**Product:** bellows vacuum suction cup, 20 mm nominal, with a G1/8 male connection

**Who needs it and why**
- We supply gripper tooling to packaging and assembly plants and have this cup made under contract.
- Their robots lift oily sheet, glass, cartons and mouldings from above. Work arrives at uneven heights, slanted or curved.
- Line fitters must restore a worn seal by hand, at the machine, without tools.

**Performance**
- Lift 0.7 kg at a safety factor of 2; hold 14 N at -0.9 bar.
- Free stroke: 5 mm.
- Seal on faces slanted up to 12° at touchdown, and on convex work down to 10 mm radius.
- Push on the work before sealing: 3 N at most.
- Let go within 0.2 s of venting.

**Size and mass**
- Holder face to work: 26 mm at most, relaxed.
- Fit within a 28 mm circle, also under vacuum.
- Seal within a 25 mm clean patch.
- Mass: 6 g at most.

**Connections**
- Holder: G1/8 female port (ISO 228-1), 8 mm deep, with a flat 15 mm seat. The user adds sealant or a washer.
- Tightening: 14 mm spanner, up to 3 N m.
- Some tools bring air through an M5 male nipple, up to 6 mm long, on the same axis. Accept that too.
- Clear air passage: at least 3 mm.

**Environment**
- 0 to 60 °C, oil mist, damp factory air.

**Volume and maker**
- 20,000 a year.
- The maker is a rubber-moulding and bar-turning shop. It can build one new mould, and one person assembles by hand.

# The design

**What the lift asks for**

- Lifting 0.7 kg at a factor of 2 takes 0.7 × 9.81 × 2 = 13.7 N, so the 14 N holding force governs.
- At -0.9 bar, 14 N needs 14 / 0.09 = 156 mm² under vacuum, a circle of 14.1 mm. The seal must stay outside that circle when the lip is drawn flat.
- A 12° slant moves the edge of a 22 mm lip by 11 × sin 12° = 2.3 mm each way.
- The spanner loads the metal far more than the lift does.

**Design decisions**

1. **Two pieces, so that only the rubber is thrown away.** Rubber bonded to metal would hold well, but a worn lip would then mean a spanner and a new thread seal. A separate cup on a fixed fitting can be changed by hand. A clamp ring round the neck would add a piece and a tool, so the neck grips by its own stretch.

2. **One and a half folds.** The lip cone alone is 3 mm deep, short of the 5 mm stroke. One full fold behind it gives three conical walls that flatten together. Another fold of the same pitch would add about 7 mm and bring the height to 30 mm, over the 26 mm limit. The chosen cup is 19 mm tall on a 4 mm hexagon, so the lip stands 23 mm from the holder.

3. **A 22 mm lip and an 11.6 mm throat.** The throat alone would hold 0.09 × 106 mm² = 9.5 N, so the lip has to seal well outside it. Drawn flat, the lip's cone unrolls to about 23 mm, inside the 25 mm patch. The fold is 24 mm across.

4. **Thin cones with room to close.** The lip and the cone behind it are 0.8 mm thick and slope 24° from the lip's plane. The rim has about 4.3 mm to the wall behind it, and the fold has about 3.5 mm inside, above the middle of the ribs. The 5 mm stroke is shared between these gaps. The upper cone thickens to about 1.7 mm at the neck, so bending stays in the crest and the waist. At 14 N the waist carries at most 14 / (π × 12.4 × 0.8) = 0.45 MPa of straight pull.

5. **Ribs that let a shut fold breathe.** Full vacuum draws the folds shut, 2 to 3 mm beyond the free stroke. The two inner cones then meet in a ring that could cut the outer part of the fold off from the air passage and delay release. Three radial ribs inside the upper cone, 6 × 0.8 mm and 0.5 mm high, keep channels open across that ring.

6. **Nitrile at 55 Shore A.** It stands the oil, where natural rubber would swell, and it covers 0 to 60 °C. The bellows is its own guide and return spring.

7. **A short barbed spigot.**
   - The shank is 5.5 mm across and the neck's bore is moulded at 4.8 mm. The bore stretches by 15% and seals there.
   - A 7 mm head with a square back catches behind a step in the bore. Without friction, 14 N on its flat ring of 10.5 mm² gives 1.3 MPa.
   - A 30° lead-in spreads the neck. The tip is 4.8 mm and starts freely in the 5.8 mm mouth.
   - The head is only 2.3 mm long and ends inside the neck, because round work sinks into the throat. A ball of 10 mm radius reaches 1.2 mm below the waist's centre. If the waist moved the full 5 mm, 3.0 mm would still remain to the metal. Full vacuum closes the folds 2 to 3 mm further and could take all of that, so this clearance is to be tested. If the ball reaches the metal, the neck must grow longer beyond the head; the height limit leaves 3 mm for it.

8. **Aluminium for the fitting.** Its volume is about 1.03 cm³: 2.8 g in 6061-T6, but 8.1 g in steel, which breaks the 6 g limit alone. Nickel plating protects it from damp air.

9. **One axis for both connections.**
   - The G1/8 stud is 7.5 mm long and stays 0.5 mm off the bottom of the port. A relief at the shoulder lets the hexagon seat flat.
   - An M5 thread, 7 mm full, runs up inside the stud and takes the 6 mm nipple.
   - The relief is the weak section, 8.3 mm outside and 5 mm inside, or 34.5 mm². Tightening to 3 N m pulls about 3,000 / (0.2 × 9.73) = 1,540 N, which is 45 MPa. With 31 MPa of torsion the combined stress is about 70 MPa, against a yield near 275 MPa.
   - Beyond the M5 thread and its tap drill the passage is 3.5 mm. A 4 mm bore would narrow the flat on the spigot's rounded tip from about 0.5 to 0.3 mm.

**Making the two pieces**

- **Fitting:** turned from 14 mm hexagon bar in one chucking, parted off, tumbled and nickel plated. The bar supplies the spanner flats. Everything else is turned, drilled or tapped on one axis, and the corners are turned down to 15.5 mm. The head's back and tip edges are rounded to 0.2 mm to spare the rubber.
- **Bellows cup:** compression moulded; 20,000 a year justifies the one mould.
  - A one-piece core forms the sealing cone, the fold, the ribs and the neck's grip, so no seam crosses a seal.
  - Two side halves form the outside. They leave a fine line down each side and one round the rim, behind the sealing edge.
  - The throat must stretch to about 1.9 times its size to come off the core, so the cup is stripped warm.

**Bought parts and air line**

- There are no bought parts, cables or hoses. Vacuum comes through the stud. Sealant or a washer is the user's.

**Assembly and service**

1. Check the cup for flash and tears, gauge the length of its neck's bore, and blow chips out of the fitting.
2. Stand the fitting on its shoulder in a nest, spigot up.
3. Wet the spigot, hold the cup by its neck and push it on straight until it snaps.
4. See that the neck touches the hexagon all round.
5. Test for leaks and spring-back on a smooth plate.
6. At the machine, seal the thread and tighten by the hexagon.
7. To renew the seal, pull the old cup off by hand and push on a new one, wetted. The fitting stays in the holder.

**Check against the brief**

| Target | Verdict |
|---|---|
| 14 N at -0.9 bar; 0.7 kg at factor 2 | To be tested; tear-off from a smooth plate is estimated at 17 N |
| 5 mm free stroke | To be tested; the rim is expected to meet the crest between 5 and 6 mm |
| 12° slant at touchdown | To be tested; with 1 mm of touchdown travel the side that touches first closes 3.3 mm, within its gap |
| 10 mm convex radius | To be tested; a ball touching only the waist seals on a 12.6 mm circle, which holds 11 N, not 14 N. Unless the lip seals further out, the throat must widen or the buyer be asked about the load there |
| 3 N push | To be tested; estimated at 1 N for the full stroke and 2 N on tightly curved work |
| Release in 0.2 s | To be tested |
| 26 mm height | Met, 23 mm |
| 28 mm circle | Met relaxed, 24.1 mm over the seams; about 25 mm expected under vacuum, to be tested |
| 25 mm patch | Met, about 23 mm with the lip flat |
| 6 g | Met, about 5 g |
| G1/8 port, M5 nipple, 14 mm spanner | Met: 7.5 mm stud in 8 mm, 7 mm of thread for 6 mm, 14 mm flats |
| 3 N m tightening | Met, about 70 MPa |
| 3 mm air passage | Met, 3.5 mm |
| Seal renewed by hand | To be tested |
| 0 to 60 °C, oil and damp | To be tested |
| One new mould, hand assembly | Met: only the cup is moulded, and one push joins the pieces. For 20,000 a year, the number of cavities has yet to be worked out from the cure time |

**Weak spots accepted**

- The stud has only about 4.5 mm of full thread, because the port is shallow, so few turns share the tightening load.
- A dry neck can roll under when pushed on, so wetting is part of the instructions.
- The neck's bore length needs gauging before assembly, to an upper limit that pull tests must set before release. Moulded too long, its step can rest on the head's rim and look seated. Retention with soft, oily rubber is estimated at 22 N, to be tested.
- At full stroke and full tilt together, one side closes 7.3 mm and its walls touch.
- The smooth lip resists side loads poorly, at an estimated 5 N on dry glass. Fast sideways moves need a lighter load. With 0.7 kg the grip is used up at 5 / 0.7 = 7.1 m/s², and sooner on oily sheet, so the robot could fling its load. The user's instructions therefore limit sideways acceleration with 0.7 kg to half of what the cup withstands in tests on oily sheet and dry glass, whichever is lower. Those tests are still to be done, and the cup isn't released until they have given the figure.

design.py (build123d, millimetres) builds the pieces and their assembly, and ends with product, the parts list, where each made piece names the folder of its shop programs. Its other words: bodies: what moves as one, the first standing still; joins: how the copies of a body hold; joints: a tree, each at 0 in the pose drawn; springs: their two ends; order: each copy with the way it comes from, and how far; show: about six seconds of the product at work; stands: false if it is held, hung or bolted down; mounted: what a wall, door or bench holds; part_of: the larger machine; carries: the load of its use; yearly: how many are made in a year; spec: the ratings, loads, sizes and flows of such a product; turn: leaves its place by turning; tools: tool points with their payload.

FILE: design.py
"""Bellows vacuum suction cup, nominal 20 mm, one and a half folds, on a G1/8 male fitting."""

from math import acos, asin, atan2, ceil, cos, degrees, hypot, radians, sin, tan

from build123d import *


# Fitting: z = 0 is the shoulder that seats on the holder, and the spigot points to +z.
STUD_D = 9.728  # G1/8 A, ISO 228-1; the user's sealant or washer seals it in the holder
STUD_MINOR_D = 8.566
STUD_PITCH = 25.4 / 28
THREAD_ANGLE = 55
THREAD_ROOT_W = 0.15
STUD_L = 7.5
STUD_CHAMFER = 0.7
RELIEF_D = 8.3  # thread relief at the shoulder
RELIEF_W = 1.6
HEX_AF = 14  # spanner size, ISO 272
HEX_T = 4
HEX_CORNER_D = 15.5  # the corners are turned off to narrow lands
HEX_FACE_D = 13.8
HEX_CHAMFER_ANGLE = 35
SHANK_D = 5.5  # spigot
SHANK_L = 4.5
SHANK_ROOT_R = 0.3
HEAD_D = 7  # the head catches behind the step in the neck
HEAD_L = 2.3  # it ends inside the neck, clear of round work that the vacuum draws into the throat
HEAD_LAND = 0.4
HEAD_R = 0.2  # no sharp edge lies against the rubber
HEAD_ANGLE = 30  # a side: the wetted neck slides up this lead-in without rolling inward
BORE_D = 3.5  # air passage
PORT_D = 5  # M5 x 0.8 port in the stud, ISO 261
PORT_PITCH = 0.8
PORT_L = 7  # of full thread
PORT_CHAMFER = 0.2
DRILL_POINT = 140

# Bellows cup, of nitrile at 55 Shore A: z = 0 is the end of the neck, and the lip points to +z.
CUP_H = 19
LIP_D = 22
LIP_R = 0.3
LIP_BACK_R = 0.2
WALL = 0.8  # lip, waist, lower cone and crest
CONE_ANGLE = 24  # lip and lower cone, from the lip's plane
THROAT_D = 11.6
WAIST_R = 0.5
FOLD_D = 24
FOLD_R = 1.2
FOLD_INNER_R = 0.5
BACK_ANGLE = 35  # outside of the upper cone
BACK_TAPER = 8  # degrees by which its wall thickens from the crest to the neck
FUNNEL_R = 2  # from the upper cone into the recess
RIBS = 3  # inside the upper cone: air passes beside them when the fold lies shut
RIB_CLOCK = 30  # from the seam
RIB_W = 0.8
RIB_H = 0.5
RIB_L = 6  # past both edges of the band where the cones meet
RIB_CIRCLE_D = 15  # through the ribs' middles
RIB_EDGE_R = 0.2
SEAM_W = 0.15  # the mould's parting lines: round the rim, and down both sides
SEAM_H = 0.05
NECK_D = 11  # drawn without the swell of 0.2 a side that the spigot gives it
NECK_EDGE_R = 0.5
NECK_BLEND_R = 2
GRIP_D = 4.8  # as moulded; it is stretched over the shank and seals there
GRIP_L = SHANK_L  # as moulded; stretched, it shortens, so the step has room to snap behind the head
GRIP_MOUTH_D = 5.8  # takes the tip of the head
GRIP_MOUTH_L = 1
RECESS_D = HEAD_D + 0.2  # room for the spigot's head
RECESS_R = 0.2

# Ratings
STROKE = 5  # free, before any wall meets another; full vacuum draws the folds shut, 2 to 3 further
TOUCH_STROKE = 1  # pressed on the work, before the vacuum builds
TILT = 12  # each way, on slanted work
VACUUM = -0.9  # bar
HOLDING_FORCE = 14  # N at that vacuum
PAYLOAD = 0.7  # kg, at a safety factor of 2
GRAMS = 5

HEX_CHAMFER_L = (HEX_CORNER_D - HEX_FACE_D) / 2 * tan(radians(HEX_CHAMFER_ANGLE))
RELIEF_FLANK = (STUD_D - RELIEF_D) / 2
SPIGOT_END = HEX_T + SHANK_L + HEAD_L
HEAD_TIP_D = HEAD_D - 2 * (HEAD_L - HEAD_LAND) * tan(radians(HEAD_ANGLE))
PORT_DRILL_D = PORT_D - PORT_PITCH
PORT_TAP_L = PORT_L + 1.5 * PORT_PITCH  # with the tap's lead
PORT_DRILL_L = PORT_TAP_L + 2 * PORT_PITCH

# Centres of the lip's edge, the waist and the fold's crest in the half section
SLOPE, SLANT = tan(radians(CONE_ANGLE)), cos(radians(CONE_ANGLE))
LIP_X, LIP_Z = LIP_D / 2 - LIP_R, CUP_H - LIP_R
RIM_SEAM_Z = LIP_Z - SEAM_W  # behind the sealing edge
WAIST_X = THROAT_D / 2 + WALL + WAIST_R
WAIST_Z = LIP_Z - (LIP_X - WAIST_X) * SLOPE - (WALL + WAIST_R - LIP_R) / SLANT
FOLD_X = FOLD_D / 2 - FOLD_R
FOLD_Z = WAIST_Z - (FOLD_X - WAIST_X) * SLOPE - (WAIST_R + FOLD_R) / SLANT
BELLOWS_Z = FOLD_Z - FOLD_R / cos(radians(BACK_ANGLE)) - (FOLD_X - NECK_D / 2) * tan(radians(BACK_ANGLE))  # the neck ends here
LIP_PIVOT_Z = (FOLD_Z + WAIST_Z) / 2

CLOCK = 25
SEAM_CLOCK = -10
LAND_HALF_ANGLE = 30 - degrees(acos(HEX_AF / HEX_CORNER_D))
CORNER_X = HEX_CORNER_D / 2 * cos(radians(CLOCK - LAND_HALF_ANGLE))
RISE, RUN = FOLD_X - CORNER_X, HEX_T + FOLD_Z - HEX_CHAMFER_L
LEAN = degrees(atan2(RISE, RUN) + asin(FOLD_R / hypot(RISE, RUN)))
SHOULDER_HEIGHT = CORNER_X * cos(radians(LEAN)) - HEX_CHAMFER_L * sin(radians(LEAN))
SHOULDER = Pos(0, 0, SHOULDER_HEIGHT) * Rot(0, LEAN - 90, 0)
FORWARD = [-cos(radians(LEAN)), 0, sin(radians(LEAN))]


def cone(x, z, offset, angle):
    """A cone's line in the half section, as (z on the axis, slope): it rises at angle, and passes offset above (x, z)."""
    slope = tan(radians(angle))
    return z + offset / cos(radians(angle)) - x * slope, slope


def at_diameter(line, d):
    return d / 2, line[0] + line[1] * d / 2


def crossing(a, b):
    return at_diameter(a, 2 * (b[0] - a[0]) / (a[1] - b[1]))


def ring(piece, d, z):
    """The round edge of diameter d at height z."""
    return piece.edges().filter_by(GeomType.CIRCLE).sort_by(lambda edge: hypot(edge.radius - d / 2, edge.arc_center.Z - z))[0]


def place(z):
    """The point of the centre line that lies z from the shoulder toward the lip."""
    return list((SHOULDER * Pos(0, 0, z)).position)


def vent_rib(wall):
    """One radial rib, half sunk in the cone whose line is wall."""
    x, z = at_diameter(wall, RIB_CIRCLE_D)
    face = Plane((x, 0, z)).rotated((0, BACK_TAPER - BACK_ANGLE, 0))
    with BuildPart() as rib:
        with BuildSketch(face):
            SlotOverall(RIB_L, RIB_W)
        extrude(amount=RIB_H, both=True)
        fillet(rib.faces().sort_by(Axis(face.origin, face.z_dir))[-1].edges(), RIB_EDGE_R)
    return rib.part


def parting_seams(bends):
    """A fine bead down each side, from the neck's end over the bends of the outside, and one round the rim."""
    points, radii = zip(*bends)
    with BuildPart() as seams:
        with BuildSketch(Plane.XZ):
            with BuildLine():
                FilletPolyline((NECK_D / 2, NECK_EDGE_R), *points, (LIP_D / 2, RIM_SEAM_Z), radius=radii)
            trace(line_width=2 * SEAM_H)
        revolve(axis=Axis.Z)
        Box(2 * FOLD_D, SEAM_W, 2 * CUP_H, mode=Mode.INTERSECT)
        with BuildSketch(Plane.XZ):
            with Locations((LIP_D / 2, RIM_SEAM_Z)):
                Rectangle(2 * SEAM_H, SEAM_W)
        revolve(axis=Axis.Z)
    return seams.part


def make_bellows_cup():
    upper_outside = cone(FOLD_X, FOLD_Z, -FOLD_R, BACK_ANGLE)
    lower_outside = cone(FOLD_X, FOLD_Z, FOLD_R, -CONE_ANGLE)
    lip_outside = cone(WAIST_X, WAIST_Z, WAIST_R, CONE_ANGLE)
    lip_inside = cone(WAIST_X, WAIST_Z, WAIST_R + WALL, CONE_ANGLE)
    lower_inside = cone(FOLD_X, FOLD_Z, FOLD_R - WALL, -CONE_ANGLE)
    upper_inside = cone(FOLD_X, FOLD_Z, WALL - FOLD_R, BACK_ANGLE - BACK_TAPER)
    # Corners of the half section, each with its radius: up the outside, and down the inside
    corners = [
        ((GRIP_MOUTH_D / 2, 0), 0),
        ((NECK_D / 2, 0), NECK_EDGE_R),
        (at_diameter(upper_outside, NECK_D), NECK_BLEND_R),
        (crossing(upper_outside, lower_outside), FOLD_R),
        (crossing(lower_outside, lip_outside), WAIST_R),
        (at_diameter(lip_outside, LIP_D), LIP_BACK_R),
        (at_diameter(lip_inside, LIP_D), LIP_R),
        (crossing(lip_inside, lower_inside), WAIST_R + WALL),
        (crossing(lower_inside, upper_inside), FOLD_INNER_R),
        (at_diameter(upper_inside, RECESS_D), FUNNEL_R),
        ((RECESS_D / 2, GRIP_L), RECESS_R),
        ((GRIP_D / 2, GRIP_L), RECESS_R),
        ((GRIP_D / 2, GRIP_MOUTH_L), 0),
    ]
    rib, seams = vent_rib(upper_inside), parting_seams(corners[2:6])
    with BuildPart() as cup:
        # Neck, fold, waist and lip
        with BuildSketch(Plane.XZ) as section:
            Polygon(*[point for point, _ in corners], align=None)
            for point, radius in corners:
                if radius:
                    fillet(section.vertices().sort_by_distance(point)[0], radius)
        revolve(axis=Axis.Z)

        # Vent ribs
        with PolarLocations(0, RIBS, RIB_CLOCK):
            add(rib)

        # Parting seams
        add(seams)
    return cup.part


def thread_groove():
    """One right-handed turn of the stud's groove, from z = 0."""
    root, mouth = STUD_MINOR_D / 2, STUD_D / 2 + THREAD_ROOT_W
    mouth_w = THREAD_ROOT_W + 2 * (mouth - root) * tan(radians(THREAD_ANGLE / 2))
    with BuildPart() as groove:
        with BuildLine() as path:
            Helix(STUD_PITCH, STUD_PITCH, root)
        with BuildSketch(Plane.XZ):
            Polygon((root, -THREAD_ROOT_W / 2), (mouth, -mouth_w / 2), (mouth, mouth_w / 2), (root, THREAD_ROOT_W / 2), align=None)
        sweep(path=path.line, is_frenet=True)
    return groove.part


def make_fitting():
    groove = thread_groove()
    drill_cone = (PORT_DRILL_D - BORE_D) / 2 / tan(radians(DRILL_POINT / 2))
    with BuildPart() as fitting:
        # Hexagon, with turned corners and a chamfer on each side
        with BuildSketch():
            RegularPolygon(HEX_AF / 2, 6, major_radius=False)
        extrude(amount=HEX_T)
        with BuildSketch(Plane.XZ):
            Polygon(
                (0, 0), (HEX_FACE_D / 2, 0), (HEX_CORNER_D / 2, HEX_CHAMFER_L),
                (HEX_CORNER_D / 2, HEX_T - HEX_CHAMFER_L), (HEX_FACE_D / 2, HEX_T), (0, HEX_T), align=None)
        revolve(axis=Axis.Z, mode=Mode.INTERSECT)

        # Stud, with its lead-in and relief
        with BuildSketch(Plane.XZ):
            Polygon(
                (0, -STUD_L), (STUD_D / 2 - STUD_CHAMFER, -STUD_L), (STUD_D / 2, STUD_CHAMFER - STUD_L),
                (STUD_D / 2, -RELIEF_W - RELIEF_FLANK), (RELIEF_D / 2, -RELIEF_W), (RELIEF_D / 2, 0), (0, 0), align=None)
        revolve(axis=Axis.Z)

        # Spigot and its head
        with BuildSketch(Plane.XZ.shift_origin((0, 0, HEX_T))):
            Polygon(
                (0, 0), (SHANK_D / 2, 0), (SHANK_D / 2, SHANK_L), (HEAD_D / 2, SHANK_L),
                (HEAD_D / 2, SHANK_L + HEAD_LAND), (HEAD_TIP_D / 2, SHANK_L + HEAD_L), (0, SHANK_L + HEAD_L), align=None)
        revolve(axis=Axis.Z)
        fillet(ring(fitting, SHANK_D, HEX_T), SHANK_ROOT_R)
        fillet([ring(fitting, HEAD_D, HEX_T + SHANK_L), ring(fitting, HEAD_TIP_D, SPIGOT_END)], HEAD_R)

        # M5 port and air passage
        with BuildSketch(Plane.XZ.shift_origin((0, 0, -STUD_L))):
            Polygon(
                (0, 0), (PORT_D / 2, 0), (PORT_D / 2, PORT_TAP_L), (PORT_DRILL_D / 2, PORT_TAP_L), (PORT_DRILL_D / 2, PORT_DRILL_L),
                (BORE_D / 2, PORT_DRILL_L + drill_cone), (BORE_D / 2, STUD_L + SPIGOT_END), (0, STUD_L + SPIGOT_END), align=None)
        revolve(axis=Axis.Z, mode=Mode.SUBTRACT)
        chamfer(ring(fitting, PORT_D, -STUD_L), PORT_CHAMFER)

        # G1/8 A thread, from before the stud's end into the relief
        for turn in range(-1, ceil((STUD_L - RELIEF_W) / STUD_PITCH)):
            with Locations((0, 0, turn * STUD_PITCH - STUD_L)):
                add(groove, mode=Mode.SUBTRACT)
    return fitting.part


if __name__ == "__main__":
    assembly = Compound(children=[
        SHOULDER * Rot(0, 0, CLOCK) * make_fitting(),  # Fitting-1
        SHOULDER * Pos(0, 0, HEX_T) * Rot(0, 0, SEAM_CLOCK) * make_bellows_cup(),  # Bellows cup-1
    ])

# There are no drives, cables or boards. The only supply is the robot's vacuum, which enters through the stud.
product = {
    "name": "Bellows vacuum suction cup, 20 mm, G1/8",
    "yearly": 20000,
    "pieces": {
        "Fitting": {
            "folder": "fitting", "material": "aluminium 6061-T6", "finish": "nickel",  # electroless, over a zincate dip
            "threads": [
                {"male": True, "d": STUD_D, "pitch": STUD_PITCH, "from": [0, 0, -STUD_L], "to": [0, 0, -RELIEF_W]},
                {"male": False, "d": PORT_D, "pitch": PORT_PITCH, "from": [0, 0, -STUD_L], "to": [0, 0, PORT_L - STUD_L]},
            ],
        },
        "Bellows cup": {"folder": "bellows_cup", "material": "rubber NBR", "finish": "black rubber"},
    },
    "bodies": {"frame": ["Fitting-1"], "lip": ["Bellows cup-1"]},
    "joins": [["Bellows cup-1", "Fitting-1", "snap"]],  # pushed on wet; the worn cup is pulled off by hand
    # The neck stays on the spigot. The bellows beyond it is the lip's guide and its return spring: the three cones
    # flatten for the straight stroke, and close on one side for the tilt.
    "joints": [{
        "name": "stroke", "type": "turn-slide", "on": "frame", "moves": "lip", "at": place(HEX_T + LIP_PIVOT_Z),
        "axis": [-way for way in FORWARD], "about": [0, 1, 0], "range": {"slide": [0, STROKE], "turn": [-TILT, TILT]},
    }],
    "springs": [{"copy": "Bellows cup-1", "from": ["frame", place(HEX_T + BELLOWS_Z)], "to": ["lip", place(HEX_T + CUP_H)]}],
    "order": [{"put": ["Fitting-1"]}, {"put": ["Bellows cup-1"], "from": FORWARD, "travel": SPIGOT_END}],
    "show": [
        {"move": {"stroke.slide": TOUCH_STROKE}, "seconds": 0.6},
        {"move": {"stroke.slide": STROKE}, "seconds": 0.8},
        {"move": {"stroke.slide": STROKE}, "seconds": 0.8},
        {"move": {"stroke.slide": 0}, "seconds": 0.8},
        {"move": {"stroke.slide": TOUCH_STROKE, "stroke.turn": TILT}, "seconds": 0.9},
        {"move": {"stroke.slide": STROKE, "stroke.turn": 0}, "seconds": 0.8},
        {"move": {"stroke.slide": STROKE}, "seconds": 0.6},
        {"move": {"stroke.slide": 0}, "seconds": 0.7},
    ],
    "tools": [{"on": "Bellows cup-1", "at": place(HEX_T + CUP_H), "payload_kg": PAYLOAD}],
    "carries": [{"on": ["Bellows cup-1"], "newtons": HOLDING_FORCE, "way": FORWARD}],
    "stands": False,
    "mounted": ["Fitting-1"],  # in use the stud is screwed into the robot's holder
    "part_of": "robot's vacuum gripper",
    "spec": {
        "grams": GRAMS,
        "mates": [["Fitting-1", "G1/8"], ["Fitting-1", "M5"]],
        "flows": [{"of": "air", "bar": VACUUM, "in": place(HEX_T + WAIST_Z), "out": place(PORT_PITCH - STUD_L), "bore": BORE_D}],
    },
}
